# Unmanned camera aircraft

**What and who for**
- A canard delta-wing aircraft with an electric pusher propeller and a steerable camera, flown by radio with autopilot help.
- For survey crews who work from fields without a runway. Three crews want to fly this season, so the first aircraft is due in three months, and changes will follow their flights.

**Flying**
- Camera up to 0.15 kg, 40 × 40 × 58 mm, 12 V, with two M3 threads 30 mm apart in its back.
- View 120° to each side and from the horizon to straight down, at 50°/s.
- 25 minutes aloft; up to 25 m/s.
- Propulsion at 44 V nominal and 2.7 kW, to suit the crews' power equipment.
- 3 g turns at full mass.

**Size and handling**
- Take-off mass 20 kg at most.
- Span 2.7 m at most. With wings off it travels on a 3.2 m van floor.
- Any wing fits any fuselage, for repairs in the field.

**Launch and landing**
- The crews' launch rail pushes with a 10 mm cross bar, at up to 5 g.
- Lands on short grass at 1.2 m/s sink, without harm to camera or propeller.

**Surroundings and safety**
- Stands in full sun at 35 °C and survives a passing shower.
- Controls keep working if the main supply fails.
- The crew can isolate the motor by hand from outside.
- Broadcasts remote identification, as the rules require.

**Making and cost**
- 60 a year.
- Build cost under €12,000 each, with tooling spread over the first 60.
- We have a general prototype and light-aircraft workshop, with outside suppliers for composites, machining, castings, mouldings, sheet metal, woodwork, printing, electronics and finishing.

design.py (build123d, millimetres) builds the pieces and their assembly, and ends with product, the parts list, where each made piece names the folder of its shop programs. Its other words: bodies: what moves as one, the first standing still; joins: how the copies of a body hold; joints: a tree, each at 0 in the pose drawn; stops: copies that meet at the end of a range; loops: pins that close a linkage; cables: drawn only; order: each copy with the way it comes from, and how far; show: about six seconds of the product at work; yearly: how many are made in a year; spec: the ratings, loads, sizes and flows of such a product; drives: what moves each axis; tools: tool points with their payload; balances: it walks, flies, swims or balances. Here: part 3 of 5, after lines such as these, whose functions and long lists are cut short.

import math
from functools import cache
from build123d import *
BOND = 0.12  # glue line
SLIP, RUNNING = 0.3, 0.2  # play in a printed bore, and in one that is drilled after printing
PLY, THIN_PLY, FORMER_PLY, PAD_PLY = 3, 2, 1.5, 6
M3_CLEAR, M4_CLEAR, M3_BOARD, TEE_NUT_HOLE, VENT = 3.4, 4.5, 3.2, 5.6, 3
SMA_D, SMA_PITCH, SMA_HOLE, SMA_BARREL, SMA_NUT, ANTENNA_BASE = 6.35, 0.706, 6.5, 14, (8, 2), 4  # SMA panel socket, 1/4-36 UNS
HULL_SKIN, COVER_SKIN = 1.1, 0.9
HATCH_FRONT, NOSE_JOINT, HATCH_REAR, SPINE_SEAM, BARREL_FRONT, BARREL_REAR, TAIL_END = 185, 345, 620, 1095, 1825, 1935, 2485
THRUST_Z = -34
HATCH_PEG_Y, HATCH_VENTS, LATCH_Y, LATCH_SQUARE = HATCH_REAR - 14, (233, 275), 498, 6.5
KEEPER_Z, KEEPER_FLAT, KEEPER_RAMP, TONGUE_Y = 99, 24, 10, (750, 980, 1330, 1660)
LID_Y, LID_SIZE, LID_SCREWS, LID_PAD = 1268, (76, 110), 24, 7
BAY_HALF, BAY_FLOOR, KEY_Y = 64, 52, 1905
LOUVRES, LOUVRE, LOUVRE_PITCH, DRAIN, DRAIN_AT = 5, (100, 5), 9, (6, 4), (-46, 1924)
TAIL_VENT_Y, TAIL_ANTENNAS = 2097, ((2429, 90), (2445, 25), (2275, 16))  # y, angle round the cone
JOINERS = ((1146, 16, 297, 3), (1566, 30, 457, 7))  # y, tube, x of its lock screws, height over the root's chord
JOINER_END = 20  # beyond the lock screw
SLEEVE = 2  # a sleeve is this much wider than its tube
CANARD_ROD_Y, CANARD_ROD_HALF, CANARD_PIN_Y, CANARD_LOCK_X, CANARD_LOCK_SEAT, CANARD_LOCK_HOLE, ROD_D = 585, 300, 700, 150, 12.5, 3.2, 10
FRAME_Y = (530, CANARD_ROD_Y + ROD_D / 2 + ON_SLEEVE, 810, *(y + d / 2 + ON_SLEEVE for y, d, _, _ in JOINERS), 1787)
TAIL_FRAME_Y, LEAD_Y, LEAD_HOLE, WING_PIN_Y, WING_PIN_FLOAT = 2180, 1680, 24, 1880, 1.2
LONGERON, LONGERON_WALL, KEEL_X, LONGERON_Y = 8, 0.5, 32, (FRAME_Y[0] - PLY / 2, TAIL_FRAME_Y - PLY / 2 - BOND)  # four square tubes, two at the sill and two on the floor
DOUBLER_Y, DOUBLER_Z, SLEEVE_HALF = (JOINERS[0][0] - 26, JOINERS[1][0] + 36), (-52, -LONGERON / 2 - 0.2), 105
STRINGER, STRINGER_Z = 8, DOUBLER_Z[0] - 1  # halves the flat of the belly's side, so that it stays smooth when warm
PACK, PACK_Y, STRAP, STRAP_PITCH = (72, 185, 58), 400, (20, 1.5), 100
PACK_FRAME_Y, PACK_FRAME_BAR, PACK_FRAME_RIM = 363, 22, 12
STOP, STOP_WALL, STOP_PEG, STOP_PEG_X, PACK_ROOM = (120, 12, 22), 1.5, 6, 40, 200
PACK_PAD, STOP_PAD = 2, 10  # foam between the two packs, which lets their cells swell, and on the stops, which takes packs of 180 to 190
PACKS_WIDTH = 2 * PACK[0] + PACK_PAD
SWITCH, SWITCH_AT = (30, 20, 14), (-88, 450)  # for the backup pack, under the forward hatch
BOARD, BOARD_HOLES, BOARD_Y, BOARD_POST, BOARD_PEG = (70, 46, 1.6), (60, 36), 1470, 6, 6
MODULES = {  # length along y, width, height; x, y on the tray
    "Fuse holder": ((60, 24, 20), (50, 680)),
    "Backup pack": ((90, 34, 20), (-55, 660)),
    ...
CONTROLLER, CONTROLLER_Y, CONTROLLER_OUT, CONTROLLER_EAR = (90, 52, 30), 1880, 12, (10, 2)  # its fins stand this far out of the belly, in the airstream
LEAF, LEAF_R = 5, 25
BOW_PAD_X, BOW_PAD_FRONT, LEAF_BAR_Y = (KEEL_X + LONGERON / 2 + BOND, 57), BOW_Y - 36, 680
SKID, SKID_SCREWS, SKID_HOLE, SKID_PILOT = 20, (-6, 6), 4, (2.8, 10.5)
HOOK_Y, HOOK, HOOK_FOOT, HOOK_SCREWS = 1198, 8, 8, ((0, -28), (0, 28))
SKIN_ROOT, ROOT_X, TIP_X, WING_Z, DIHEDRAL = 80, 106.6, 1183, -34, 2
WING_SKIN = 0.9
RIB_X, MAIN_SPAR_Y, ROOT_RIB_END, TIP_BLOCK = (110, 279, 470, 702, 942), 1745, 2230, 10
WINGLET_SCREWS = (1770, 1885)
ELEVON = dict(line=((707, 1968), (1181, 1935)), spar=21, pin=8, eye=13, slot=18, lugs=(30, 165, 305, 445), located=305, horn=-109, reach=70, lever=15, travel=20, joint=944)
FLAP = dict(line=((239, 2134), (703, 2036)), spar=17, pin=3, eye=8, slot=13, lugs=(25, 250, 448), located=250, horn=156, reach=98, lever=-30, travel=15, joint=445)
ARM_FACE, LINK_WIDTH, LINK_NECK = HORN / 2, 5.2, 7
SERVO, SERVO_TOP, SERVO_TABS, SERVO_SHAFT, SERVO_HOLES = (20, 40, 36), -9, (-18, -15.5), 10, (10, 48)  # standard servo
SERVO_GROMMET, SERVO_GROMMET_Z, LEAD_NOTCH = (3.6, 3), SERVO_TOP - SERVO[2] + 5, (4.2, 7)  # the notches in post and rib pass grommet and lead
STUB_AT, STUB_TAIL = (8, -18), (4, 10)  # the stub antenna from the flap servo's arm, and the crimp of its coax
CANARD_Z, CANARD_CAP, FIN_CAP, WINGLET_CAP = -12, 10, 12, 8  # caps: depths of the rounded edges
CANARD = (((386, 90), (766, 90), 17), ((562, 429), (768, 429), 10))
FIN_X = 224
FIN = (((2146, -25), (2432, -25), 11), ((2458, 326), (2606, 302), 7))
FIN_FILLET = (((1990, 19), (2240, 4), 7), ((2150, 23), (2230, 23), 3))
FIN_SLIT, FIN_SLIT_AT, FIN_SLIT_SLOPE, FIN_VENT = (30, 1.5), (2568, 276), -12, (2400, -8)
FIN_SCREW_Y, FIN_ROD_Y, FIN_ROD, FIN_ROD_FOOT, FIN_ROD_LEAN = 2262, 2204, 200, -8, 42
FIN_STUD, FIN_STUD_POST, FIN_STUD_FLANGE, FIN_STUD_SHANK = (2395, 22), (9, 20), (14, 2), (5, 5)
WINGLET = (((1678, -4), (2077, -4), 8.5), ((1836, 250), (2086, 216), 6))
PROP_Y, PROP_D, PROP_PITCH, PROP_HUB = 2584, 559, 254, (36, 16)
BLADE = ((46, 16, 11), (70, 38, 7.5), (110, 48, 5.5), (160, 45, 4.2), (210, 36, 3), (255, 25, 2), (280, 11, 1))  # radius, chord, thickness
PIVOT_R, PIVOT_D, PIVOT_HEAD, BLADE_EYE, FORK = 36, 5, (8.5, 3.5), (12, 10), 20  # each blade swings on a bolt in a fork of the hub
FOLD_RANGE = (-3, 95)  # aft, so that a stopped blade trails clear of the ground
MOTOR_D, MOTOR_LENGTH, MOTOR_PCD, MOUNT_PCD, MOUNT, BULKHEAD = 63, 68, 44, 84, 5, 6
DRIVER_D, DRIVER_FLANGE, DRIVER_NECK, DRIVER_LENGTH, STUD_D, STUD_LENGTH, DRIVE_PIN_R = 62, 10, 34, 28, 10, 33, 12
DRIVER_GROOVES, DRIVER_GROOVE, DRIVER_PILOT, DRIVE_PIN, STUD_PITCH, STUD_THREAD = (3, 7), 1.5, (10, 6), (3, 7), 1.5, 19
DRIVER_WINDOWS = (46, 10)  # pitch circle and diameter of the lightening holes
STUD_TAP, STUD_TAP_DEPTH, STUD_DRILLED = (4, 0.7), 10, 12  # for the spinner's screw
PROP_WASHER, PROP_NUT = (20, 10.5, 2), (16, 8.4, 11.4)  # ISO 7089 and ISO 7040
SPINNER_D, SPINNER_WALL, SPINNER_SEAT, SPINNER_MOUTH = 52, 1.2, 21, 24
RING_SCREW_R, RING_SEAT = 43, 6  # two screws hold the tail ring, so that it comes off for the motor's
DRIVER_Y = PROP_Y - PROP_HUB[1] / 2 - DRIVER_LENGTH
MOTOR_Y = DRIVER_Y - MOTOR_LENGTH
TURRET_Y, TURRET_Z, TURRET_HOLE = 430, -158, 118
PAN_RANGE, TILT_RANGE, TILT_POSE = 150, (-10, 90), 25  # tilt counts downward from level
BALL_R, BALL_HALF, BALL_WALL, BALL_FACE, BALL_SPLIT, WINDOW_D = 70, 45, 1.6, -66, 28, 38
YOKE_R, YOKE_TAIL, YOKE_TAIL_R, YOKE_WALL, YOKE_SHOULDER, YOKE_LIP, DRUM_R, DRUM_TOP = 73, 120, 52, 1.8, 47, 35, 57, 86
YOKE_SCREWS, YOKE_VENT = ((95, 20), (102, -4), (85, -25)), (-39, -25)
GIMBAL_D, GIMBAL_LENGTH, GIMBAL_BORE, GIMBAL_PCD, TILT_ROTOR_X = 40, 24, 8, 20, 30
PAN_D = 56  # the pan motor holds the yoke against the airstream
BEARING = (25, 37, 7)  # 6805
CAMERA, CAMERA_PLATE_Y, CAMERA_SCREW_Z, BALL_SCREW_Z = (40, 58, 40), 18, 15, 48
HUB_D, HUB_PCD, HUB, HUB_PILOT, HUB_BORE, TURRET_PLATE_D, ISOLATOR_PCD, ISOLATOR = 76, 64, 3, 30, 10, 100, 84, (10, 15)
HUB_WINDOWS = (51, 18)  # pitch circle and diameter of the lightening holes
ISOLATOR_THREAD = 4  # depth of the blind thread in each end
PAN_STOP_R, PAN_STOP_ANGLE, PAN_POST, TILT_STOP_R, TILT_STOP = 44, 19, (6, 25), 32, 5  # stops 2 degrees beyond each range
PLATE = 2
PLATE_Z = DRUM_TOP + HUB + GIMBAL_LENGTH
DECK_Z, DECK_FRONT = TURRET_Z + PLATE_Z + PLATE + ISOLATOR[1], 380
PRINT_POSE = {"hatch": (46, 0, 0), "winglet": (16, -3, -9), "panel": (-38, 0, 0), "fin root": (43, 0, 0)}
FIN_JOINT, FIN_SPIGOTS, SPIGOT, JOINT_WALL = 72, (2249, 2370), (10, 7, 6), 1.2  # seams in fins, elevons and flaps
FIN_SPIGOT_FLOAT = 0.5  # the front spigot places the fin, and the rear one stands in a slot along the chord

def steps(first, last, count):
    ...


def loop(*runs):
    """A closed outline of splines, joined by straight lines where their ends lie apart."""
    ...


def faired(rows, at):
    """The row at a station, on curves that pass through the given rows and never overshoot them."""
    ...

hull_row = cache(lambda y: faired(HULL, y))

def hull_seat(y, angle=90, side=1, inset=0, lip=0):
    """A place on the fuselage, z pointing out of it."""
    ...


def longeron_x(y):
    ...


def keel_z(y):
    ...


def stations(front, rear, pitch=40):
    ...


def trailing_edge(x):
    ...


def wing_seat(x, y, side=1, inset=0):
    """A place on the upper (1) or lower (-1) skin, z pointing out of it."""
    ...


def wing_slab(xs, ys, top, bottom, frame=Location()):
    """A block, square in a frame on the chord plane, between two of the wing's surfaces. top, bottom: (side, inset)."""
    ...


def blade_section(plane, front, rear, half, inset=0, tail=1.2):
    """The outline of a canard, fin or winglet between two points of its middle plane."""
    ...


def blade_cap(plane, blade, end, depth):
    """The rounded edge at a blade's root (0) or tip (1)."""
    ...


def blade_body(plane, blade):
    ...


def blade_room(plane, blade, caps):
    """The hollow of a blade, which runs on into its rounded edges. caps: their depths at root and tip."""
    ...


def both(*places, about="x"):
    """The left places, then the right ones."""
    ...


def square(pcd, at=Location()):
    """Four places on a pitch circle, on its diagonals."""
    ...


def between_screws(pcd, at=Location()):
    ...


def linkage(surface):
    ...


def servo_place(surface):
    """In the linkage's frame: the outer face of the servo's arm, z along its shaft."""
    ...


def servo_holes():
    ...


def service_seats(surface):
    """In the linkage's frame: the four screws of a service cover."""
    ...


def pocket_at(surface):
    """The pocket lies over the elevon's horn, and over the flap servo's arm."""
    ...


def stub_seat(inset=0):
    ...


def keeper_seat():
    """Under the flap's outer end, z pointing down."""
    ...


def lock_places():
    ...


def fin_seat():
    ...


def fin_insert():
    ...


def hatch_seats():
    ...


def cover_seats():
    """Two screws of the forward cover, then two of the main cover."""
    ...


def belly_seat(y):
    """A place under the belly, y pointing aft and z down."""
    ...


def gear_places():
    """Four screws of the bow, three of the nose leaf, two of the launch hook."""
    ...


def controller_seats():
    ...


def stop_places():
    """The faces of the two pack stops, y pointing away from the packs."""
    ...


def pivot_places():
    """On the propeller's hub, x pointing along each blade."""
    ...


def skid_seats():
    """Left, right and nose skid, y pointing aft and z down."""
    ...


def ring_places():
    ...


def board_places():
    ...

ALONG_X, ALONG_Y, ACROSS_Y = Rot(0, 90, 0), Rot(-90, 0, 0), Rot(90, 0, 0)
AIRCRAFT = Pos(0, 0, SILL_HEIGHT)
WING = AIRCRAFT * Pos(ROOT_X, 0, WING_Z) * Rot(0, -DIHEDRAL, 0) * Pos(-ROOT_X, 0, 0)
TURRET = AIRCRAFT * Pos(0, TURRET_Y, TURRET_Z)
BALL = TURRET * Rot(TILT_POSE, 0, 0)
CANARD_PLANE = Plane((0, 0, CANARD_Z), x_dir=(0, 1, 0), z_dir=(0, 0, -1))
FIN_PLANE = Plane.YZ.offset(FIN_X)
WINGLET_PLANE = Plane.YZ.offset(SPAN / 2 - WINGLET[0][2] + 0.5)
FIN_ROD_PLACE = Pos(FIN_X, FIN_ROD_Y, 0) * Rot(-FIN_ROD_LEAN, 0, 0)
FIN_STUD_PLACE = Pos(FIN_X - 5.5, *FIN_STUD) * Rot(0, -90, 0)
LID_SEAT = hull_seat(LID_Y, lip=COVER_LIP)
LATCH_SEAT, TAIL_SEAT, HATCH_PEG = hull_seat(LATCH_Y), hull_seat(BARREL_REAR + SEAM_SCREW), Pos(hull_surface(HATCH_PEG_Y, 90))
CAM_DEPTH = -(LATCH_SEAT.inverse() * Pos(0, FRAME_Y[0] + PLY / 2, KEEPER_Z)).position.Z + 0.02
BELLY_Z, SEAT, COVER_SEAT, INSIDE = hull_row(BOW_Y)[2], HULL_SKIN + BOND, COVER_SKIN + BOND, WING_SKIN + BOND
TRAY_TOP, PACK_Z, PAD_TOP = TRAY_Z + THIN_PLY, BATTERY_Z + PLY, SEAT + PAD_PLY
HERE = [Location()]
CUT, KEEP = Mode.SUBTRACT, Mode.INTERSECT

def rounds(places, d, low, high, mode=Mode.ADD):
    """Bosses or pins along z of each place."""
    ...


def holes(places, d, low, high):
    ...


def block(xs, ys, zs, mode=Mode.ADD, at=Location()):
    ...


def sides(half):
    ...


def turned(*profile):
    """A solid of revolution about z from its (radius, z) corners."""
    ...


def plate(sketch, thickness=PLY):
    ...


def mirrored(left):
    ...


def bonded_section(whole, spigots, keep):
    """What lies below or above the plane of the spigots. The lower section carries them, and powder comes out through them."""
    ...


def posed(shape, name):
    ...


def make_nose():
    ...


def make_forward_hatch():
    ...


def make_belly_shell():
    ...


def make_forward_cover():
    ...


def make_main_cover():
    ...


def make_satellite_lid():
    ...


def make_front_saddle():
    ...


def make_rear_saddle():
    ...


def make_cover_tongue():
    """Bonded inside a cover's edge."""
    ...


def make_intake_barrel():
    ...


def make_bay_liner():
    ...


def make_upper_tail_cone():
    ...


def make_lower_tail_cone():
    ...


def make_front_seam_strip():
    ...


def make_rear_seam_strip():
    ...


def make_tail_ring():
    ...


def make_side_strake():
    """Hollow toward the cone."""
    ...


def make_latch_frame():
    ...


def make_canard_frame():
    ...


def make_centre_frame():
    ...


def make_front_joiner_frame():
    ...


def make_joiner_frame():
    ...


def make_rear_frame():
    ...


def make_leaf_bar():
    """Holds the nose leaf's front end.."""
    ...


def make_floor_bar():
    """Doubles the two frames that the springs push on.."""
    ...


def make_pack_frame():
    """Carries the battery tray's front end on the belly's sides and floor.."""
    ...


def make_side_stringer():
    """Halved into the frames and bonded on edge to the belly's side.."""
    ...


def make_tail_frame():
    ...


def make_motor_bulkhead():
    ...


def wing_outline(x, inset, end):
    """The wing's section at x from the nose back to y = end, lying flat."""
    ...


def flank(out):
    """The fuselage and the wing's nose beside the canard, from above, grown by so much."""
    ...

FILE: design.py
@cache
def make_left_canard():
    rod, pin = (Pos(0, y, CANARD_Z) * ALONG_X for y in (CANARD_ROD_Y, CANARD_PIN_Y))
    lock, root = Pos(CANARD_LOCK_X, CANARD_ROD_Y, CANARD_Z), hull_row(CANARD_PIN_Y)[0]
    with BuildPart() as room:
        add(blade_room(CANARD_PLANE, CANARD, (0, CANARD_CAP)))
        add(flank(2.5), mode=CUT)
        rounds([rod], ROD_D + 3, 0, CANARD_ROD_HALF + 3, CUT)
        block((0, CANARD_ROD_HALF + 80), (CANARD_ROD_Y - 0.5, CANARD_ROD_Y + 0.5), (-50, 50), CUT)
        rounds([pin], 10, 0, root + 20, CUT)
        rounds([lock], 10, -30, 10, CUT)
    with BuildPart() as part:
        add(blade_body(CANARD_PLANE, CANARD))
        add(blade_cap(CANARD_PLANE, CANARD, 1, CANARD_CAP))
        add(flank(0.3), mode=CUT)
        add(room.part, mode=CUT)
        holes([rod], ROD_D + SLIP, 0, CANARD_ROD_HALF + 0.2)
        holes([pin], 5 + SLIP, 0, root + 15)
        holes([lock], M3_CLEAR, -30, 8)  # a screw passes through the rod as a pin
        holes([lock], 4, -30, 6 - CANARD_LOCK_SEAT)
        holes([lock], 6.2, -30, -CANARD_LOCK_SEAT)
        holes([Pos(0, y, CANARD_Z) * ALONG_X for y in (470, 640)], 12, 0, root + 6)  # powder comes out here
    return part.part


def make_right_canard():
    return mirrored(make_left_canard())


def fin_spigots():
    return [Pos(FIN_X, y, FIN_JOINT) for y in FIN_SPIGOTS]


@cache
def fin():
    def wing(clear):
        return wing_slab((FIN_X - 20, FIN_X + 20), (FIN_FILLET[0][0][0] - 10, trailing_edge(FIN_X - 11) + 1 + clear), (1, -clear), (-1, -40))

    with BuildPart() as room:
        add(blade_room(FIN_PLANE, FIN, (0, FIN_CAP)))
        add(wing(2.5), mode=CUT)
        rounds([FIN_ROD_PLACE], ROD_D + 3, -20, FIN_ROD + 3, CUT)
        block(sides(20), sides(0.5), (-20, FIN_ROD + 100), CUT, FIN_ROD_PLACE)
        rounds([fin_insert()], 10, -12, 5, CUT)
        block(sides(20), sides(400), sides(JOINT_WALL), CUT, fin_spigots()[0])
    with BuildPart() as part:
        add(blade_body(FIN_PLANE, FIN))
        add(blade_cap(FIN_PLANE, FIN, 1, FIN_CAP))
        add(blade_body(FIN_PLANE, FIN_FILLET))
        add(wing(0.1), mode=CUT)
        add(room.part, mode=CUT)
        holes([FIN_ROD_PLACE], ROD_D + SLIP, -5, FIN_ROD)
        holes([fin_insert()], 5, -10, 3)
        holes([Pos(FIN_X, *FIN_VENT) * ALONG_X], VENT, 0, 12)
        with BuildSketch(FIN_PLANE):
            with Locations(FIN_SLIT_AT):
                SlotOverall(*FIN_SLIT, rotation=FIN_SLIT_SLOPE)
        extrude(amount=12, both=True, mode=CUT)
        holes([Pos(FIN_X, 2330, FIN[0][0][1])], 8, -1, 8)  # powder comes out here
    return part.part


@cache
def make_left_fin():
    with BuildPart() as part:
        add(bonded_section(fin(), fin_spigots(), Keep.TOP))
        with BuildSketch(fin_spigots()[1]):
            SlotCenterToCenter(2 * FIN_SPIGOT_FLOAT, SPIGOT[0] + SLIP, rotation=90)
        extrude(amount=SPIGOT[2], mode=CUT)
    return part.part


def make_right_fin():
    return mirrored(make_left_fin())


@cache
def fin_root():
    return bonded_section(fin(), fin_spigots(), Keep.BOTTOM)


def make_left_fin_root():
    return posed(fin_root(), "fin root")


def make_right_fin_root():
    with BuildPart() as part:
        add(fin_root())
        rounds([FIN_STUD_PLACE], 16, -5, 2)
        holes([FIN_STUD_PLACE], FIN_STUD_SHANK[0] + SLIP, -4, 3)
    return mirrored(posed(part.part, "fin root"))


def make_fin_stud():
    with BuildPart() as stud:
        rounds(HERE, FIN_STUD_POST[0], 0, FIN_STUD_POST[1])
        rounds(HERE, FIN_STUD_FLANGE[0], 0, FIN_STUD_FLANGE[1])
        rounds(HERE, FIN_STUD_SHANK[0], -FIN_STUD_SHANK[1], 0)
        chamfer(stud.edges().group_by(Axis.Z)[-1], 1)
        chamfer(stud.edges().group_by(Axis.Z)[0], 0.3)
    return stud.part


@cache
def winglet():
    screws, root = [Pos(TIP_X, y) * ALONG_X for y in WINGLET_SCREWS], TIP_X + BOND
    with BuildPart() as room:
        add(blade_room(WINGLET_PLANE, WINGLET, (WINGLET_CAP, WINGLET_CAP)))
        rounds(screws, 13, -5, 25, CUT)
    with BuildPart() as part:
        with BuildSketch(Plane.YZ.offset(root)):  # closes the wing's tip
            add(wing_outline(TIP_X, 0, trailing_edge(TIP_X)))
        extrude(amount=8)
        add(blade_body(WINGLET_PLANE, WINGLET))
        for end in (0, 1):
            add(blade_cap(WINGLET_PLANE, WINGLET, end, WINGLET_CAP))
        add(room.part, mode=CUT)
        for ys in ((WINGLET_SCREWS[0] - 55, WINGLET_SCREWS[0] - 10), (WINGLET_SCREWS[0] + 10, WINGLET_SCREWS[1] - 10)):
            block((TIP_X, root + 6), ys, sides(12), CUT)  # powder comes out here
        holes(screws, M4_CLEAR, 0, 25)
        holes(screws, 8, 12, 25)
    return part.part


def make_left_winglet():
    return posed(winglet(), "winglet")


def make_right_winglet():
    return mirrored(make_left_winglet())


# ======== Propeller drive


def make_motor_mount():
    with BuildSketch() as cross:
        Circle(MOTOR_PCD / 2 + 8)
        for angle in (45, 135):
            SlotCenterToCenter(MOUNT_PCD, 14, rotation=angle)
        SlotCenterToCenter(2 * RING_SCREW_R, 9)
        Circle(14, mode=CUT)
        with Locations(*ring_places()):
            Circle(3 / 2, mode=CUT)
        for pcd in (MOTOR_PCD, MOUNT_PCD):
            with PolarLocations(pcd / 2, 4, 45):
                Circle(M4_CLEAR / 2, mode=CUT)
    return plate(cross.sketch, MOUNT)


def drive_pin_places():
    return [Pos(0, way * DRIVE_PIN_R, DRIVER_LENGTH) for way in (-1, 1)]

def make_propeller_driver():
    r, neck, stud, end = DRIVER_D / 2, DRIVER_NECK / 2, STUD_D / 2, DRIVER_LENGTH + STUD_LENGTH
    with BuildPart() as driver:
        add(turned((0, 0), (r - 0.5, 0), (r, 0.5), (r, DRIVER_FLANGE - 0.5), (r - 0.5, DRIVER_FLANGE), (neck, DRIVER_FLANGE), (neck, DRIVER_LENGTH - 0.5),
                   (neck - 0.5, DRIVER_LENGTH), (stud, DRIVER_LENGTH), (stud, end - 1), (stud - 1, end), (0, end)))
        for z in DRIVER_GROOVES:
            add(make_tube(DRIVER_D + 2, DRIVER_D - 2 * DRIVER_GROOVE, z - DRIVER_GROOVE / 2, z + DRIVER_GROOVE / 2), mode=CUT)
        holes(HERE, DRIVER_PILOT[0], 0, DRIVER_PILOT[1])  # on the motor's shaft
        holes(HERE, STUD_TAP[0], end - STUD_TAP_DEPTH, end)
        holes(HERE, STUD_TAP[0] - STUD_TAP[1], end - STUD_DRILLED, end)
        holes(square(MOTOR_PCD), M4_CLEAR, 0, DRIVER_FLANGE)
        holes(between_screws(DRIVER_WINDOWS[0]), DRIVER_WINDOWS[1], 0, DRIVER_FLANGE)
        holes(drive_pin_places(), DRIVE_PIN[0], -DRIVE_PIN[1], 0)
    return driver.part


def make_spinner():
    """A cap over the propeller's nut. Its boss is centred on the stud's tip and screwed to it, and its back plate stands just clear of the hub."""
    r, tip = SPINNER_D / 2, STUD_LENGTH - PROP_HUB[1]
    with BuildPart() as room:
        Sphere(r - SPINNER_WALL)
        split(bisect_by=Plane.XY.offset(SLIP + SPINNER_WALL))
        rounds(HERE, STUD_D + 4, tip - 2.5, r, CUT)
    with BuildPart() as spinner:
        Sphere(r)
        add(room.part, mode=CUT)
        split(bisect_by=Plane.XY.offset(SLIP))
        holes(HERE, SPINNER_MOUTH, 0, 2 * SPINNER_WALL)  # passes the nut and its washer
        holes(HERE, STUD_D + RUNNING, 0, tip)
        holes(HERE, M4_CLEAR, 0, r)
        holes(HERE, 8, SPINNER_SEAT, r)
    return spinner.part


# ======== Turret


def ball_posts():
    """The two screws that close the ball, z pointing aft from the camera plate's front face."""
    return [Pos(0, CAMERA_PLATE_Y, z) * ALONG_Y for z in sides(BALL_SCREW_Z)]


def ball_body(inset=0):
    with BuildPart() as body:
        Sphere(BALL_R - inset, rotation=(0, 90, 0))
        block(sides(BALL_HALF - inset), (BALL_FACE + 2 * inset, BALL_R), sides(BALL_R + 1), KEEP)
    return body.part


def make_ball():
    seat, window = -BALL_HALF + BEARING[2], [Pos(0, BALL_FACE) * ALONG_Y]
    with BuildPart() as room:
        add(ball_body(BALL_WALL))
        rounds([ALONG_X], GIMBAL_D + 8, TILT_ROTOR_X - 3, BALL_R, CUT)
        rounds([ALONG_X], BEARING[1] + 7, -BALL_R, seat + 2, CUT)
        rounds(ball_posts(), 8, -BALL_R - 10, 0, CUT)
    with BuildPart() as ball:
        add(ball_body())
        add(room.part, mode=CUT)
        block(sides(BALL_R), (BALL_SPLIT, 2 * BALL_R), sides(2 * BALL_R), CUT)
        holes([ALONG_X], GIMBAL_D + 4, TILT_ROTOR_X, BALL_R)
        holes(square(GIMBAL_PCD, ALONG_X), M3_CLEAR, 0, BALL_R)
        holes([ALONG_X], BEARING[1] + SLIP, -BALL_R, seat)  # bonded, in line with the motor
        holes([ALONG_X], BEARING[1] - 3, -BALL_R, 0)
        holes(window, WINDOW_D + SLIP, -1, 2)
        holes(window, WINDOW_D - 5, 0, 8)
        holes(ball_posts(), 4, -9, 0)
        rounds([Pos(0, -TILT_STOP_R) * ALONG_X], TILT_STOP, -BALL_HALF - 3, -BALL_HALF + 0.5)
    return ball.part


def make_ball_cap():
    with BuildPart() as room:
        add(ball_body(BALL_WALL))
        rounds(ball_posts(), 9, 0, BALL_R, CUT)
    with BuildPart() as cap:
        add(ball_body())
        add(room.part, mode=CUT)
        block(sides(BALL_R), (-2 * BALL_R, BALL_SPLIT + 0.2), sides(2 * BALL_R), CUT)
        rounds(ball_posts(), 8, PLATE, 14)
        holes(ball_posts(), M3_CLEAR, 0, BALL_R)
        holes(ball_posts(), 6.2, 14, BALL_R)
    return cap.part


def make_camera_plate():
    with BuildSketch() as outline:
        SlotCenterToCenter(2 * BALL_SCREW_Z, 12, rotation=90)
        RectangleRounded(CAMERA[0], CAMERA[2], 4)
        with Locations(*((0, z) for half in (BALL_SCREW_Z, CAMERA_SCREW_Z) for z in sides(half))):
            Circle(M3_CLEAR / 2, mode=CUT)
    return plate(outline.sketch, PLATE)


def yoke_body(inset=0):
    """Round in front, drawn out behind."""
    r, centre = YOKE_R - inset, Vector(YOKE_TAIL - YOKE_TAIL_R, 0)
    blend = 180 - 2 * math.degrees(math.atan2(centre.X, YOKE_R - YOKE_TAIL_R))
    with BuildPart() as body:
        with BuildSketch(Plane.YZ):
            with BuildLine():
                CenterArc((0, 0), r, 90, 90)
                tail = CenterArc(centre, YOKE_TAIL_R - inset, 0, 90 - blend)
                TangentArc((0, r), tail @ 1, tangent=(1, 0))
                Line(tail @ 0, (-r, 0))
            make_face()
        revolve(axis=Axis.Y)
        block(sides(80), (-80, 130), (YOKE_SHOULDER - inset, 80), CUT)
    return body.part


def yoke_screws():
    return [Pos(0, y, z) * ALONG_X for y, z in YOKE_SCREWS]


def yoke_half(side):
    """The left (1) or right (-1) half: a cheek, half of the fairing and half of the drum that turns in the belly."""
    cheek, stator = BALL_HALF + 1, TILT_ROTOR_X + GIMBAL_LENGTH
    with BuildPart() as room:
        add(yoke_body(YOKE_WALL))
        block((cheek, cheek + 2), (-80, YOKE_LIP + 15), (-80, 80), CUT, Pos(0 if side > 0 else -2 * cheek - 2, 0))
        rounds(yoke_screws(), 9, -80, 80, CUT)
        if side > 0:
            rounds([ALONG_X], GIMBAL_PCD + 12, stator, 80, CUT)
        add(turned((0, YOKE_SHOULDER - 5), (DRUM_R - 4, YOKE_SHOULDER - 5), (DRUM_R - YOKE_WALL, YOKE_SHOULDER + 3), (DRUM_R - YOKE_WALL, DRUM_TOP - 3), (0, DRUM_TOP - 3)))
        rounds(square(HUB_PCD), 8, DRUM_TOP - 9, DRUM_TOP, CUT)
    with BuildPart() as half:
        add(yoke_body())
        rounds(HERE, 2 * DRUM_R, YOKE_SHOULDER - 3, DRUM_TOP)
        add(room.part, mode=CUT)
        block(sides(cheek), (-90, YOKE_LIP), (-90, YOKE_SHOULDER + 2), CUT)
        block(sides(cheek), (-90, 0), (0, YOKE_SHOULDER + 4), CUT)
        block((-90, 0), (-90, 130), (-90, 90), CUT, Pos(0 if side > 0 else 90, 0))
        holes(HERE, HUB_PILOT + SLIP, DRUM_TOP - 5, DRUM_TOP)
        holes(square(HUB_PCD), 4, DRUM_TOP - 8, DRUM_TOP)
        rounds([Rot(0, 0, -side * PAN_STOP_ANGLE) * Pos(0, PAN_STOP_R)], 8, DRUM_TOP - 1, DRUM_TOP + 7)
        holes([Pos(0, *YOKE_VENT) * Rot(0, 90 * side, 0)], VENT, cheek + 4, 80)
        if side > 0:
            holes([ALONG_X], GIMBAL_D + 3, 0, stator)
            holes(square(GIMBAL_PCD, ALONG_X), M3_CLEAR, 0, 80)
            holes(square(GIMBAL_PCD, ALONG_X), 6.2, stator + 6, 80)
            holes(yoke_screws(), M3_CLEAR, 0, 80)
            holes(yoke_screws(), 6.2, 6, 80)
        else:
            rounds([ALONG_X], BEARING[0] + 3, -cheek - 2, -BALL_HALF)
            rounds([ALONG_X], BEARING[0] - SLIP, -BALL_HALF, -BALL_HALF + BEARING[2])
            holes([ALONG_X], BEARING[0] - 6, -cheek - 3, 0)
            holes(yoke_screws(), 4, -8, 0)
            with BuildSketch(Plane.YZ.offset(-cheek - 1)):  # the ball's stop pin runs in this
                SlotArc(Edge.make_circle(TILT_STOP_R, start_angle=179 + TILT_RANGE[0], end_angle=181 + TILT_RANGE[1]), TILT_STOP + 1)
            extrude(amount=1.5, both=True, mode=CUT)
    return half.part


def make_left_yoke():
    return yoke_half(1)


def make_right_yoke():
    return yoke_half(-1)


def make_pan_hub():
    r, pilot, bore = HUB_D / 2, HUB_PILOT / 2, HUB_BORE / 2
    with BuildPart() as hub:
        add(turned((bore, -HUB), (pilot - 0.5, -HUB), (pilot, 0.5 - HUB), (pilot, 0), (r, 0), (r, HUB), (bore, HUB)))
        for pcd in (GIMBAL_PCD, HUB_PCD):
            holes(square(pcd), M3_CLEAR, *sides(HUB))
        holes(between_screws(HUB_WINDOWS[0]), HUB_WINDOWS[1], *sides(HUB))
    return hub.part


def cable_bush(length):
    r = (HUB_BORE - SLIP) / 2
    with BuildPart() as bush:
        add(turned((r - 1.2, -length), (r, -length), (r, 0), (r + 2, 0), (r + 2, 1.5), (r - 0.2, 1.5), (r - 1.2, 0.5)))
    return bush.part


def make_plate_bush():
    return cable_bush(PLATE)


def make_hub_bush():
    return cable_bush(2 * HUB - SLIP)


def make_turret_plate():
    with BuildSketch() as disc:
        Circle(TURRET_PLATE_D / 2)
        Circle(HUB_BORE / 2, mode=CUT)
        for pcd in (GIMBAL_PCD, ISOLATOR_PCD):
            with PolarLocations(pcd / 2, 4, 45):
                Circle(M3_CLEAR / 2, mode=CUT)
        with PolarLocations(33, 3, angular_range=270):
            Circle(11, mode=CUT)
        with Locations((0, -PAN_STOP_R)):
            Circle(M3_CLEAR / 2, mode=CUT)
    return plate(disc.sketch, PLATE)


# ======== Bought parts


@cache
def make_screw(kind, d, length):
    """ISO 4762 cap, ISO 7380 button, ISO 4026 set and pan-head tapping screws."""
    r, tip = d / 2, (0.1 * d, 0.8 * d) if kind == "tapping" else (0.38 * d, 0.12 * d)
    cap = {2.5: 4.5, 3: 5.5, 4: 7}.get(d, 0) / 2
    head = {"cap": [(cap, 0), (cap, 0.9 * d), (0.9 * cap, d), (0, d)],
            "button": [(0.95 * d, 0), (0.95 * d, 0.08 * d), (0.86 * d, 0.22 * d), (0.38 * d, 0.55 * d), (0, 0.55 * d)],
            "tapping": [(0.95 * d, 0), (0.95 * d, 0.48 * d), (0.62 * d, 0.83 * d), (0, 0.83 * d)], "set": [(0, 0)]}[kind]
    with BuildPart() as screw:
        add(turned((0, -length), (tip[0], -length), (r, tip[1] - length), (r, 0), *head))
        with BuildSketch(Plane.XY.offset(head[-1][1])):
            RegularPolygon(d * (0.42 if kind == "cap" else 0.26), 6, major_radius=False)
        extrude(amount=-0.4 * d, mode=CUT)
    return screw.part


@cache
def make_tube(outer, inner, low, high):
    """Tubes, rods, rings, washers and inserts along z."""
    with BuildPart() as tube:
        rounds(HERE, outer, low, high)
        if inner:
            holes(HERE, inner, low, high)
    return tube.part


def make_insert(d, length):
    return make_tube(d + 1, d, -length, 0)


@cache
def make_dowel(d, length):
    return turned((0, 0), (0.4 * d, 0), (d / 2, 0.1 * d), (d / 2, length - 0.1 * d), (0.4 * d, length), (0, length))


@cache
def make_nut(d, across_flats, height):
    with BuildPart() as nut:
        with BuildSketch():
            RegularPolygon(across_flats / 2, 6, major_radius=False)
            Circle(d / 2, mode=CUT)
        extrude(amount=height)
    return nut.part


def make_propeller_nut():
    across_flats, hexagon, height = PROP_NUT
    with BuildPart() as nut:
        add(make_nut(STUD_D, across_flats, hexagon))
        add(turned((STUD_D / 2, hexagon), (7.5, hexagon), (7.5, height - 1), (6.4, height), (STUD_D / 2, height)))
    return nut.part


@cache
def make_tee_nut():
    return turned((2, -1), (7.5, -1), (7.5, 0), (2.8, 0), (2.8, 5.5), (2, 5.5))


@cache
def make_locked_tube(outer, inner, ends, locks, d=5.2, low=0):
    """A joiner, a wing sleeve or the canard rod along x, bought plain; a hole for each lock screw is drilled in it at the trial fit."""
    with BuildPart() as tube:
        rounds([ALONG_X], outer, *ends)
        holes([ALONG_X], inner, *ends)
        holes([Pos(x, 0) for x in locks], d, low, outer)
    return tube.part


def make_fin_rod():
    """Its foot is cut to lie just over the lower skin."""
    with BuildPart() as rod:
        add(make_tube(ROD_D, ROD_D - 3, -20, FIN_ROD - 0.1))
        split(bisect_by=Plane(Rot(FIN_ROD_LEAN, 0, 0) * Pos(0, 0, FIN_ROD_FOOT)))
    return rod.part


def square_tube(line, inward):
    """A straight tube, sprung to a line that one of its faces follows."""
    def band(inset):
        return Face(loop([p + inward * inset for p in line], [p + inward * (LONGERON - inset) for p in line[::-1]]))

    with BuildPart() as tube:
        add(plate(band(0), LONGERON))
        add(plate(band(LONGERON_WALL), LONGERON - 2 * LONGERON_WALL), mode=CUT)
    return tube.part


def make_longeron():
    return square_tube([Vector(longeron_x(y), y) for y in stations(*LONGERON_Y, 25)], Vector(-1, 0))


def make_keel():
    return square_tube([Vector(y, keel_z(y)) for y in stations(*LONGERON_Y, 25)], Vector(0, 1))


@cache
def make_module(length, width, height, fins=0):
    """A cased unit that stands on z = 0, with a socket in each end."""
    with BuildPart() as module:
        with BuildSketch():
            RectangleRounded(width, length, 2)
        extrude(amount=height)
        for y in (-length / 2, length / 2 - 3):
            block(sides(width / 2 - 3), (y, y + 3), (2.5, min(height - 2.5, 14)), CUT)
        for x in steps(-width / 2, width / 2, fins + 1)[1:-1]:
            block((x - 1.5, x + 1.5), sides(length), (height - 10, height), CUT)
    return module.part


def make_motor_controller():
    """Its heat sink has an ear at each end, which lies on z = 0."""
    (length, width, height), (ear, thick) = CONTROLLER, CONTROLLER_EAR
    with BuildPart() as controller:
        with Locations((0, 0, CONTROLLER_OUT - height)):
            add(make_module(*CONTROLLER, 8))
        with BuildSketch():
            RectangleRounded(width / 2, length + 2 * ear, 4)
        extrude(amount=thick)
        holes([Pos(0, y) for y in sides((length + ear) / 2)], M3_CLEAR, 0, thick)
    return controller.part


@cache
def make_pack():
    with BuildPart() as pack:
        block(sides(PACK[0] / 2), sides(PACK[1] / 2), (0, PACK[2]))
        fillet(pack.edges().filter_by(Axis.Y), 3)
    return pack.part


def make_pack_pad():
    with BuildPart() as pad:
        block(sides(PACK_PAD / 2), sides(PACK[1] / 2), (3, PACK[2] - 3))
    return pad.part


@cache
def make_stop_pad():
    """Drawn at its free thickness."""
    with BuildPart() as pad:
        block(sides(STOP[0] / 2), (-STOP_PAD, 0), (2, STOP[2]))
    return pad.part


@cache
def make_strap():
    with BuildPart() as strap:
        with BuildSketch(Plane.XZ):
            with Locations((0, (PACK[2] - PLY) / 2)):
                RectangleRounded(PACKS_WIDTH + 2 * STRAP[1], PACK[2] + PLY + 2 * STRAP[1], STRAP[1])
                Rectangle(PACKS_WIDTH, PACK[2] + PLY, mode=CUT)
        extrude(amount=STRAP[0] / 2, both=True)
    return strap.part


def make_satellite_receiver():
    with BuildPart() as puck:
        rounds(HERE, 50, -14, 0)
        holes(square(LID_SCREWS), 2.5, -6, 0)
    return puck.part


def make_backup_switch():
    with BuildPart() as switch:
        add(make_module(*SWITCH))
        block(sides(3.1), (-7, 7), (SWITCH[2] - 3, SWITCH[2]), CUT)
    return switch.part


def make_backup_slider():
    with BuildPart() as slider:
        block(sides(3), (-6.9, 0), (SWITCH[2] - 3, SWITCH[2] + 6))
    return slider.part


def make_arming_socket():
    return turned((0, -34), (15, -34), (15, 0), (8, 0), (8, 13), (5, 13), (5, 0), (0, 0))


def make_arming_key():
    return turned((0, 0), (5, 0), (5, 13), (7, 13), (7.5, 15), (7.5, 24), (6.5, 26), (0, 26))


@cache
def make_antenna_post():
    return turned((0, -SMA_BARREL), (SMA_D / 2, -SMA_BARREL), (SMA_D / 2, 0), (5.5, 0), (5.5, 4), (4.5, 4), (4.5, 18), (3, 20), (0, 20))


def make_stub_antenna():
    r, end = STUB_TAIL[0] / 2, -SMA_BARREL - STUB_TAIL[1]
    return turned((0, end), (r, end), (r, -SMA_BARREL), (SMA_D / 2, -SMA_BARREL), (SMA_D / 2, 0), (8, 0), (7.5, 14), (5.5, 18), (0, 18))


def make_pitot_tube():
    with BuildPart() as pitot:
        rounds(HERE, 4, -7, 16)
        rounds(HERE, 12, 0, 1.5)
        rounds([Pos(0, 0, 16) * ALONG_Y], 5, -60, 4)
        holes([Pos(0, 0, 16) * ALONG_Y], 1.5, -60, -5)
    return pitot.part


def make_latch_housing():
    with BuildPart() as housing:
        with BuildSketch(Plane.XZ):
            with BuildLine():
                Polyline((9, 11), (9, 7), (6.05, 7), (6.05, -15), (8, -15), (8, 0), (21, 0), (21, 1.5))
                RadiusArc((21, 1.5), (9, 11), -20)
            make_face()
        revolve(axis=Axis.Z)
    return housing.part


def make_latch_spindle():
    shoulder = 0.5 - CAM_DEPTH
    with BuildPart() as spindle:
        add(turned((0, shoulder), (7, shoulder), (7, -15.05), (6, -15.05), (6, 7.05), (8.7, 7.05), (8.7, 10), (0, 10)))
        block(sides(LATCH_SQUARE / 2), sides(LATCH_SQUARE / 2), (shoulder - PLATE + 0.1, shoulder))
        holes(HERE, 4, shoulder - PLATE, shoulder + 8)
        with BuildSketch(Plane.XY.offset(10)):
            RegularPolygon(3, 6, major_radius=False)
        extrude(amount=-5, mode=CUT)
    return spindle.part


@cache
def make_servo_case():
    width, length, height = SERVO
    with BuildPart() as case:
        with BuildSketch(Plane.XY.offset(SERVO_TOP)):
            with Locations((0, -SERVO_SHAFT)):
                RectangleRounded(width, length, 1.5)
        extrude(amount=-height)
        block(sides(width / 2 - 1), (-SERVO_SHAFT - 27, -SERVO_SHAFT + 27), SERVO_TABS)
        rounds(HERE, 13, SERVO_TOP, SERVO_TOP + 1.5)
        rounds([Pos(0, -SERVO_SHAFT - length / 2, SERVO_GROMMET_Z) * ACROSS_Y], SERVO_GROMMET[0], 0, SERVO_GROMMET[1])
        holes(servo_holes(), 3.5, *SERVO_TABS)
        holes(HERE, 6.1, SERVO_TOP - 10, 0)
    return case.part


@cache
def make_servo_output():
    with BuildPart() as output:  # 25-tooth spline
        rounds(HERE, 6, SERVO_TOP - 9.95, -3)
        holes(HERE, 3, -10, 0)
    return output.part


@cache
def make_servo_arm(*levers):
    with BuildPart() as arm:
        with BuildSketch():
            for lever in levers:
                with Locations((0, lever / 2)):
                    SlotCenterToCenter(abs(lever), 7, rotation=90)
        extrude(amount=-3.5)
        rounds(HERE, 11, -7, 0)
        holes(HERE, 6, -7, -3)
        holes(HERE, 3.2, -3, 0)
        holes([Pos(0, lever) for lever in levers], 3, -4, 0)
    return arm.part


@cache
def make_link_ball():
    with BuildPart() as ball:
        Sphere(3.45)
        block(sides(4), sides(4), sides(LINK_WIDTH / 2), KEEP)
        holes(HERE, 3.2, -4, 4)
    return ball.part


@cache
def make_link_eye():
    with BuildPart() as eye:
        rounds(HERE, 10, *sides(1.8))
        rounds([ALONG_Y], 5, 4.4, LINK_NECK + 10)
        Sphere(3.52, mode=CUT)
        holes([ALONG_Y], 3, LINK_NECK - 1, LINK_NECK + 10)
    return eye.part


def stator(d, length, foot, pcd, screw, shaft):
    """The fixed part of an outrunner: its foot on z = 0, and the windings inside the bell."""
    with BuildPart() as part:
        rounds(HERE, d - 1, 0, foot)
        rounds(HERE, d - 9, 0, length - 7)
        holes(HERE, shaft + 0.06, 0, length)
        holes(square(pcd), screw, 0, foot - 1)
    return part.part


def rotor(d, length, foot, pcd, screw, shaft, bore=0, pilot=0):
    """The bell of an outrunner with its shaft."""
    with BuildPart() as part:
        rounds(HERE, d, foot + 0.5, length)
        holes(HERE, d - 8, 0, length - 6.95)
        rounds(HERE, shaft, 0.5, length + pilot)
        holes(square(pcd), screw, length - 6.5, length)
        if bore:
            holes(HERE, bore, 0, length)
    return part.part


def make_motor_stator():
    return stator(MOTOR_D, MOTOR_LENGTH, 9, MOTOR_PCD, 4, 9.98)


def make_motor_rotor():
    return rotor(MOTOR_D, MOTOR_LENGTH, 9, MOTOR_PCD, 4, 9.98, pilot=4)


def make_pan_stator():
    return stator(PAN_D, GIMBAL_LENGTH, 9, GIMBAL_PCD, 3, GIMBAL_BORE + 3)


def make_pan_rotor():
    return rotor(PAN_D, GIMBAL_LENGTH, 9, GIMBAL_PCD, 3, GIMBAL_BORE + 3, GIMBAL_BORE)


def make_gimbal_stator():
    return stator(GIMBAL_D, GIMBAL_LENGTH, 9, GIMBAL_PCD, 3, GIMBAL_BORE + 3)


def make_gimbal_rotor():
    return rotor(GIMBAL_D, GIMBAL_LENGTH, 9, GIMBAL_PCD, 3, GIMBAL_BORE + 3, GIMBAL_BORE)


def make_propeller_hub():
    """Sold with its blades and their bolts, and drilled for the drive pins. The two ends of each fork are the blade's stops."""
    (d, height), (eye, width) = PROP_HUB, BLADE_EYE
    bolts = [pivot * ALONG_Y for pivot in pivot_places()]
    with BuildPart() as hub:
        with BuildSketch(Plane.XZ):
            SlotCenterToCenter(2 * PIVOT_R, height)
        extrude(amount=FORK / 2, both=True)
        rounds(HERE, d, *sides(height / 2))
        holes(bolts, eye + 0.4, *sides(width / 2 + 0.1))
        for pivot in pivot_places():
            for angle in steps(*FOLD_RANGE, 2):
                block((0, height), sides(width / 2 + 0.1), sides(eye / 2 + 0.03), CUT, pivot * Rot(0, -angle, 0))
        rounds(bolts, PIVOT_D, *sides(FORK / 2))
        for turn in (0, 180):
            rounds([bolt * Rot(turn, 0, 0) for bolt in bolts], PIVOT_HEAD[0], FORK / 2, FORK / 2 + PIVOT_HEAD[1])
        holes(HERE, STUD_D + 0.1, *sides(height))
        holes([Pos(0, 0, -DRIVER_LENGTH - height / 2) * place for place in drive_pin_places()], 3.1, 0, 6)  # the pins carry the torque, the nut only clamps
    return hub.part


@cache
def make_propeller_blade():
    """Turns anticlockwise seen from behind. Its speed throws it out, and the airstream or the ground folds it when the motor stops."""
    root, (eye, width) = BLADE[0][0], BLADE_EYE
    with BuildPart() as blade:
        sections = []
        for r in steps(root, PROP_D / 2, 16):
            chord, thick = faired(BLADE, r)
            twist = math.degrees(math.atan(PROP_PITCH / (2 * math.pi * r))) * (1 - math.exp(-((r - root) / 18) ** 2))
            sections.append(blade_section(Plane(Pos(r - PIVOT_R, 0) * Rot(twist, 0, 0) * Rot(0, 0, 90)), (-chord / 2, 0), (chord / 2, 0), thick / 2, tail=0.3))
        add(Solid.make_loft(sections))
        mirror(about=Plane.XZ, mode=Mode.REPLACE)
        block((0, root - PIVOT_R + 1), sides(width / 2), sides(eye / 2))
        rounds([ALONG_Y], eye, *sides(width / 2))
        holes([ALONG_Y], PIVOT_D + 0.1, *sides(width))
    return blade.part


def make_camera():
    width, length, height = CAMERA
    with BuildPart() as camera:
        block(sides(width / 2), (CAMERA_PLATE_Y - length, CAMERA_PLATE_Y), sides(height / 2))
        fillet(camera.edges().filter_by(Axis.Y), 4)
        rounds([ALONG_Y], 31, BALL_FACE + 5, 0)
        holes([Pos(0, CAMERA_PLATE_Y, z) * ALONG_Y for z in sides(CAMERA_SCREW_Z)], 3, -6, 0)
    return camera.part


@cache
def make_isolator():
    d, height = ISOLATOR
    return turned((0, ISOLATOR_THREAD), (1.5, ISOLATOR_THREAD), (1.5, 0), (d / 2, 0), (d / 2, height), (1.5, height), (1.5, height - ISOLATOR_THREAD), (0, height - ISOLATOR_THREAD))


# ======== Where the copies stand


def fuselage(*places):
    return [AIRCRAFT * place for place in places]


def wings(*places, about="x"):
    return both(*(WING * place for place in places), about=about)


def unposed(frame, name):
    """Left and right place of a piece that was built across the printer's room."""
    return both(frame * Rot(*PRINT_POSE[name]).inverse())


def copies(piece, places):
    return [place * piece for place in places]


def shifted(places, z):
    return [place * Pos(0, 0, z) for place in places]


def on_axis(y):
    """On the thrust line, z pointing aft."""
    return AIRCRAFT * Pos(0, y, THRUST_Z) * ALONG_Y


def link_places(surface):
    """The two balls of a pushrod, front and rear; y points along the rod."""
    x = ARM_FACE + LINK_WIDTH / 2
    return [linkage(surface) * Pos(x, -surface["reach"], surface["lever"]) * ALONG_X, linkage(surface) * Pos(x, 0, surface["lever"]) * ALONG_X * Rot(0, 0, 180)]


def wing_lock(k, length):
    """A set screw that passes through a joiner's upper wall as a pin, and is tightened on its lower wall."""
    return "set", 5, length, shifted(LOCKS[k::2], length - math.sqrt((JOINERS[k][1] / 2 - 1) ** 2 - 1.9 ** 2))


def module_place(name):
    return AIRCRAFT * Pos(*MODULES[name][1], TRAY_TOP)


def module(name, fins=0):
    return module_place(name) * make_module(*MODULES[name][0], fins)


SURFACES = (ELEVON, FLAP)
SIDE_VIEW = Location(Plane.YZ)
LEFT, RIGHT = both(WING)
TILT_MOTOR = Pos(TILT_ROTOR_X + GIMBAL_LENGTH, 0) * Rot(0, -90, 0)
PAN_MOTOR = TURRET * Pos(0, 0, PLATE_Z) * Rot(180, 0, 0)
KEY_PLACE = AIRCRAFT * Pos(0, KEY_Y, BAY_FLOOR - 2)
BOARD_PLACE = AIRCRAFT * Pos(0, BOARD_Y, TRAY_TOP + BOARD_POST)
LATCH = AIRCRAFT * LATCH_SEAT
SPINNER = on_axis(PROP_Y + PROP_HUB[1] / 2)
PIVOTS = [on_axis(PROP_Y) * place for place in pivot_places()]
STOPS = fuselage(*(Pos(0, 0, PACK_Z) * place for place in stop_places()))
PAN_STOP = TURRET * Pos(0, -PAN_STOP_R, PLATE_Z)
FRAMES = fuselage(*(Pos(0, y) * ACROSS_Y for y in FRAME_Y))
ANTENNAS = [*fuselage(*(hull_seat(*at, inset=-0.03) for at in TAIL_ANTENNAS)), wings(stub_seat(-0.03))[1]]
WELLS = wings(*(wing_seat(*pocket_at(surface), inset=INSIDE + 0.04) for surface in SURFACES))[:3]
SERVOS = wings(*(linkage(surface) * servo_place(surface) for surface in SURFACES))
ARMS = wings(*(linkage(surface) * servo_place(surface) * Rot(0, 0, 90) for surface in SURFACES))
LINKS = wings(*(place for surface in SURFACES for place in link_places(surface)))
RODS = {surface["reach"]: wings(link_places(surface)[1] * Pos(0, LINK_NECK) * ACROSS_Y) for surface in SURFACES}
LOCKS = both(*fuselage(*lock_places()))
LOCK_RADII = [d / 2 for _, d, _, _ in JOINERS] * 2
CANARD_LOCKS = both(AIRCRAFT * Pos(CANARD_LOCK_X, CANARD_ROD_Y, CANARD_Z - CANARD_LOCK_SEAT) * Rot(180, 0, 0))
CANARD_PINS = both(AIRCRAFT * Pos(hull_row(CANARD_PIN_Y)[0], CANARD_PIN_Y, CANARD_Z) * ALONG_X)
WINGLET_SEATS = wings(*(Pos(TIP_X, y) * ALONG_X for y in WINGLET_SCREWS))
FIN_STUD_SEAT = wings(FIN_STUD_PLACE * Pos(0, 0, 2))[1]
GEAR, SKIDS = fuselage(*gear_places()), fuselage(*skid_seats())
ANTENNA_NUTS = [place * Pos(0, 0, -skin - SMA_NUT[1]) for place, skin in zip(ANTENNAS, (*[HULL_SKIN + 0.2] * 3, WING_SKIN + 0.05))]

FASTENERS = {  # name: kind, thread, length, places
    "Skid screw": ("tapping", 3.5, 13, [skid * Pos(0, y, -LEAF) * Rot(180, 0, 0) for skid in SKIDS for y in SKID_SCREWS]),
    "Spring screw": ("cap", 4, 16, shifted(GEAR[:-2], LEAF)),
    "Hook screw": ("cap", 4, 16, shifted(GEAR[-2:], HOOK_FOOT)),
    "Cover screw": ("button", 3, 8, fuselage(*cover_seats())),
    "Hatch screw": ("button", 3, 8, fuselage(*hatch_seats())),
    "Tail screw": ("button", 3, 8, shifted(fuselage(TAIL_SEAT), 0.03)),
    "Ring screw": ("cap", 3, 16, [on_axis(TAIL_END + RING_SEAT) * place for place in ring_places()]),
    "Lid screw": ("cap", 2.5, 8, shifted(square(LID_SCREWS, AIRCRAFT * LID_SEAT), -2.8)),
    "Cam screw": ("button", 4, 8, [LATCH * Pos(0, 0, -CAM_DEPTH - PLATE - 0.8) * Rot(180, 0, 0)]),
    "Board screw": ("cap", 3, 6, [BOARD_PLACE * place * Pos(0, 0, BOARD[2]) for place in board_places()]),
    "Controller screw": ("button", 3, 8, shifted(fuselage(*controller_seats()), CONTROLLER_EAR[1])),
    "Motor screw": ("cap", 4, 12, square(MOTOR_PCD, on_axis(MOTOR_Y - MOUNT) * Rot(180, 0, 0))),
    "Mount screw": ("cap", 4, 12, square(MOUNT_PCD, on_axis(MOTOR_Y))),
    "Driver screw": ("cap", 4, 16, square(MOTOR_PCD, on_axis(DRIVER_Y + DRIVER_FLANGE))),
    "Spinner screw": ("button", STUD_TAP[0], 12, shifted([SPINNER], SPINNER_SEAT)),
    "Camera screw": ("cap", 3, 6, [BALL * Pos(0, CAMERA_PLATE_Y + PLATE, z) * ALONG_Y for z in sides(CAMERA_SCREW_Z)]),
    "Cap screw": ("cap", 3, 20, [BALL * place * Pos(0, 0, 14) for place in ball_posts()]),
    "Tilt rotor screw": ("cap", 3, 8, square(GIMBAL_PCD, BALL * TILT_MOTOR * Pos(0, 0, GIMBAL_LENGTH + 3))),

    "Tilt stator screw": ("cap", 3, 12, square(GIMBAL_PCD, TURRET * TILT_MOTOR * Pos(0, 0, -6) * Rot(180, 0, 0))),
    "Yoke screw": ("cap", 3, 12, [TURRET * place * Pos(0, 0, 6) for place in yoke_screws()]),
    "Hub screw": ("cap", 3, 8, square(HUB_PCD, TURRET * Pos(0, 0, DRUM_TOP + HUB))),
    "Pan rotor screw": ("cap", 3, 12, square(GIMBAL_PCD, PAN_MOTOR * Pos(0, 0, GIMBAL_LENGTH + 2 * HUB))),
    "Pan stator screw": ("cap", 3, 8, square(GIMBAL_PCD, TURRET * Pos(0, 0, PLATE_Z + PLATE))),
    "Pan stop screw": ("cap", 3, 8, shifted([PAN_STOP], PLATE)),
    "Isolator screw": ("cap", 3, 5, square(ISOLATOR_PCD, PAN_MOTOR)),
    "Deck screw": ("button", 3, 6, square(ISOLATOR_PCD, AIRCRAFT * Pos(0, TURRET_Y, DECK_Z + PLY))),
    "Servo screw": ("tapping", 2.9, 9.5, [servo * hole * Pos(0, 0, SERVO_TABS[1]) for servo in SERVOS for hole in servo_holes()]),
    "Arm screw": ("button", 3, 8, SERVOS),
    "Link screw": ("button", 3, 10, shifted(LINKS, LINK_WIDTH / 2)),
    "Service screw": ("tapping", 2.2, 6.5, wings(*(linkage(surface) * seat for surface in SURFACES for seat in service_seats(surface)))),
    "Keeper screw": ("button", 3, 16, wings(keeper_seat())),
    "Front lock screw": wing_lock(0, 30),
    "Main lock screw": wing_lock(1, 40),
    "Canard lock screw": ("button", 3, 20, CANARD_LOCKS),
    "Rear fin screw": ("button", 4, 16, wings(fin_seat())),
    "Winglet screw": ("cap", 4, 20, shifted(WINGLET_SEATS, 12)),
}
INSERTS = {  # name: thread, length, places
    "Cover insert": (3, 6, shifted(fuselage(*cover_seats()), -COVER_SKIN - 0.3)),
    "Hatch insert": (3, 6, shifted(fuselage(*hatch_seats()), -COVER_SKIN - 0.3)),
    "Tail insert": (3, 6, shifted(fuselage(TAIL_SEAT), -HULL_SKIN - 0.3)),
    "Board insert": (3, 6, [BOARD_PLACE * place for place in board_places()]),
    "Controller insert": (3, 6, fuselage(*controller_seats())),
    "Ball insert": (3, 6, [BALL * place for place in ball_posts()]),
    "Yoke insert": (3, 6, [TURRET * place for place in yoke_screws()]),
    "Hub insert": (3, 6, square(HUB_PCD, TURRET * Pos(0, 0, DRUM_TOP))),
    "Collar insert": (5, 8, [place * Pos(0, 0, r + SLEEVE / 2 + 11) for place, r in zip(LOCKS, LOCK_RADII)]),
    "Keeper insert": (3, 6, wings(keeper_seat())),
    "Canard insert": (3, 6, CANARD_LOCKS),
    "Fin insert": (4, 6, wings(fin_insert())),
    "Winglet insert": (4, 6, WINGLET_SEATS),
}


def screws(name):
    return copies(make_screw(*FASTENERS[name][:3]), FASTENERS[name][3])


def inserts(name):
    return copies(make_insert(*INSERTS[name][:2]), INSERTS[name][2])


def ribs(piece, x):
    return copies(piece, wings(Pos(x, 0) * SIDE_VIEW, about="z"))


def webs(piece, frame):
    return copies(piece, wings(frame * ACROSS_Y, about="z"))


def pad_place(y, top=PAD_TOP):
    return AIRCRAFT * belly_seat(y) * Pos(0, 0, PAD_PLY / 2 - top)


def joiner(y, d, lock, rise):
    return AIRCRAFT * Pos(0, y, WING_Z + rise) * make_locked_tube(d, d - 2, sides(lock + JOINER_END), sides(lock))


def centre_sleeve(y, d, _, rise):
    return AIRCRAFT * Pos(0, y, WING_Z + rise) * ALONG_X * make_tube(d + SLEEVE, d + 0.15, *sides(SLEEVE_HALF))


def wing_sleeves(y, d, lock, rise):
    sleeve = make_locked_tube(d + SLEEVE, d + 0.15, (RIB_X[0] - 2, lock + JOINER_END), (lock,))
    return copies(sleeve, [AIRCRAFT * Pos(0, y, WING_Z + rise) * Rot(0, 0, turn) for turn in (0, 180)])


if __name__ == "__main__":
    assembly = Compound(children=[
        AIRCRAFT * make_belly_shell(),  # Belly shell-1
        AIRCRAFT * make_nose(),  # Nose-1
        unposed(AIRCRAFT, "hatch")[0] * make_forward_hatch(),  # Forward hatch-1
        AIRCRAFT * make_forward_cover(),  # Forward cover-1
        AIRCRAFT * make_main_cover(),  # Main cover-1
        AIRCRAFT * make_satellite_lid(),  # Satellite lid-1
        AIRCRAFT * make_front_saddle(),  # Front saddle-1
        AIRCRAFT * make_rear_saddle(),  # Rear saddle-1
        *copies(make_cover_tongue(), fuselage(*(Pos(0, y) * Rot(0, 0, turn) for y in TONGUE_Y for turn in (0, 180)))),  # Cover tongue
        AIRCRAFT * make_intake_barrel(),  # Intake barrel-1
        AIRCRAFT * make_bay_liner(),  # Bay liner-1
        AIRCRAFT * Pos(*DRAIN_AT, 0) * make_tube(*DRAIN, BELLY_Z, BAY_FLOOR - 2),  # Drain tube-1
        AIRCRAFT * make_upper_tail_cone(),  # Upper tail cone-1
        AIRCRAFT * make_lower_tail_cone(),  # Lower tail cone-1
        *copies(make_front_seam_strip(), both(AIRCRAFT * Pos(0, 0, THRUST_Z), about="z")),  # Front seam strip
        *copies(make_rear_seam_strip(), both(AIRCRAFT * Pos(0, 0, THRUST_Z), about="z")),  # Rear seam strip
        on_axis(TAIL_END) * make_tail_ring(),  # Tail ring-1
        AIRCRAFT * make_side_strake(),  # Side strake-1
        FRAMES[0] * make_latch_frame(),  # Latch frame-1
        FRAMES[1] * make_canard_frame(),  # Canard frame-1
        FRAMES[2] * make_centre_frame(),  # Centre frame-1
        FRAMES[3] * make_front_joiner_frame(),  # Front joiner frame-1
        FRAMES[4] * make_joiner_frame(),  # Joiner frame-1
        FRAMES[5] * make_rear_frame(),  # Rear frame-1
        AIRCRAFT * Pos(0, TAIL_FRAME_Y) * ACROSS_Y * make_tail_frame(),  # Tail frame-1
        AIRCRAFT * Pos(0, MOTOR_Y - MOUNT - BULKHEAD / 2) * ACROSS_Y * make_motor_bulkhead(),  # Motor bulkhead-1
        *copies(make_floor_bar(), fuselage(*(Pos(0, y) * ACROSS_Y for y in (FRAME_Y[2] + PLY + BOND, FRAME_Y[2] + 2 * (PLY + BOND), FRAME_Y[4] + PLY + BOND)))),  # Floor bar
        AIRCRAFT * Pos(0, LEAF_BAR_Y) * ACROSS_Y * make_leaf_bar(),  # Leaf bar-1
        AIRCRAFT * Pos(0, PACK_FRAME_Y) * ACROSS_Y * make_pack_frame(),  # Pack frame-1
        *copies(make_side_stringer(), both(AIRCRAFT * Pos(0, 0, STRINGER_Z), about="z")),  # Side stringer
        *copies(make_longeron(), both(AIRCRAFT, about="z")),  # Longeron
        *copies(make_keel(), both(AIRCRAFT * Pos(KEEL_X, 0) * SIDE_VIEW, about="z")),  # Keel
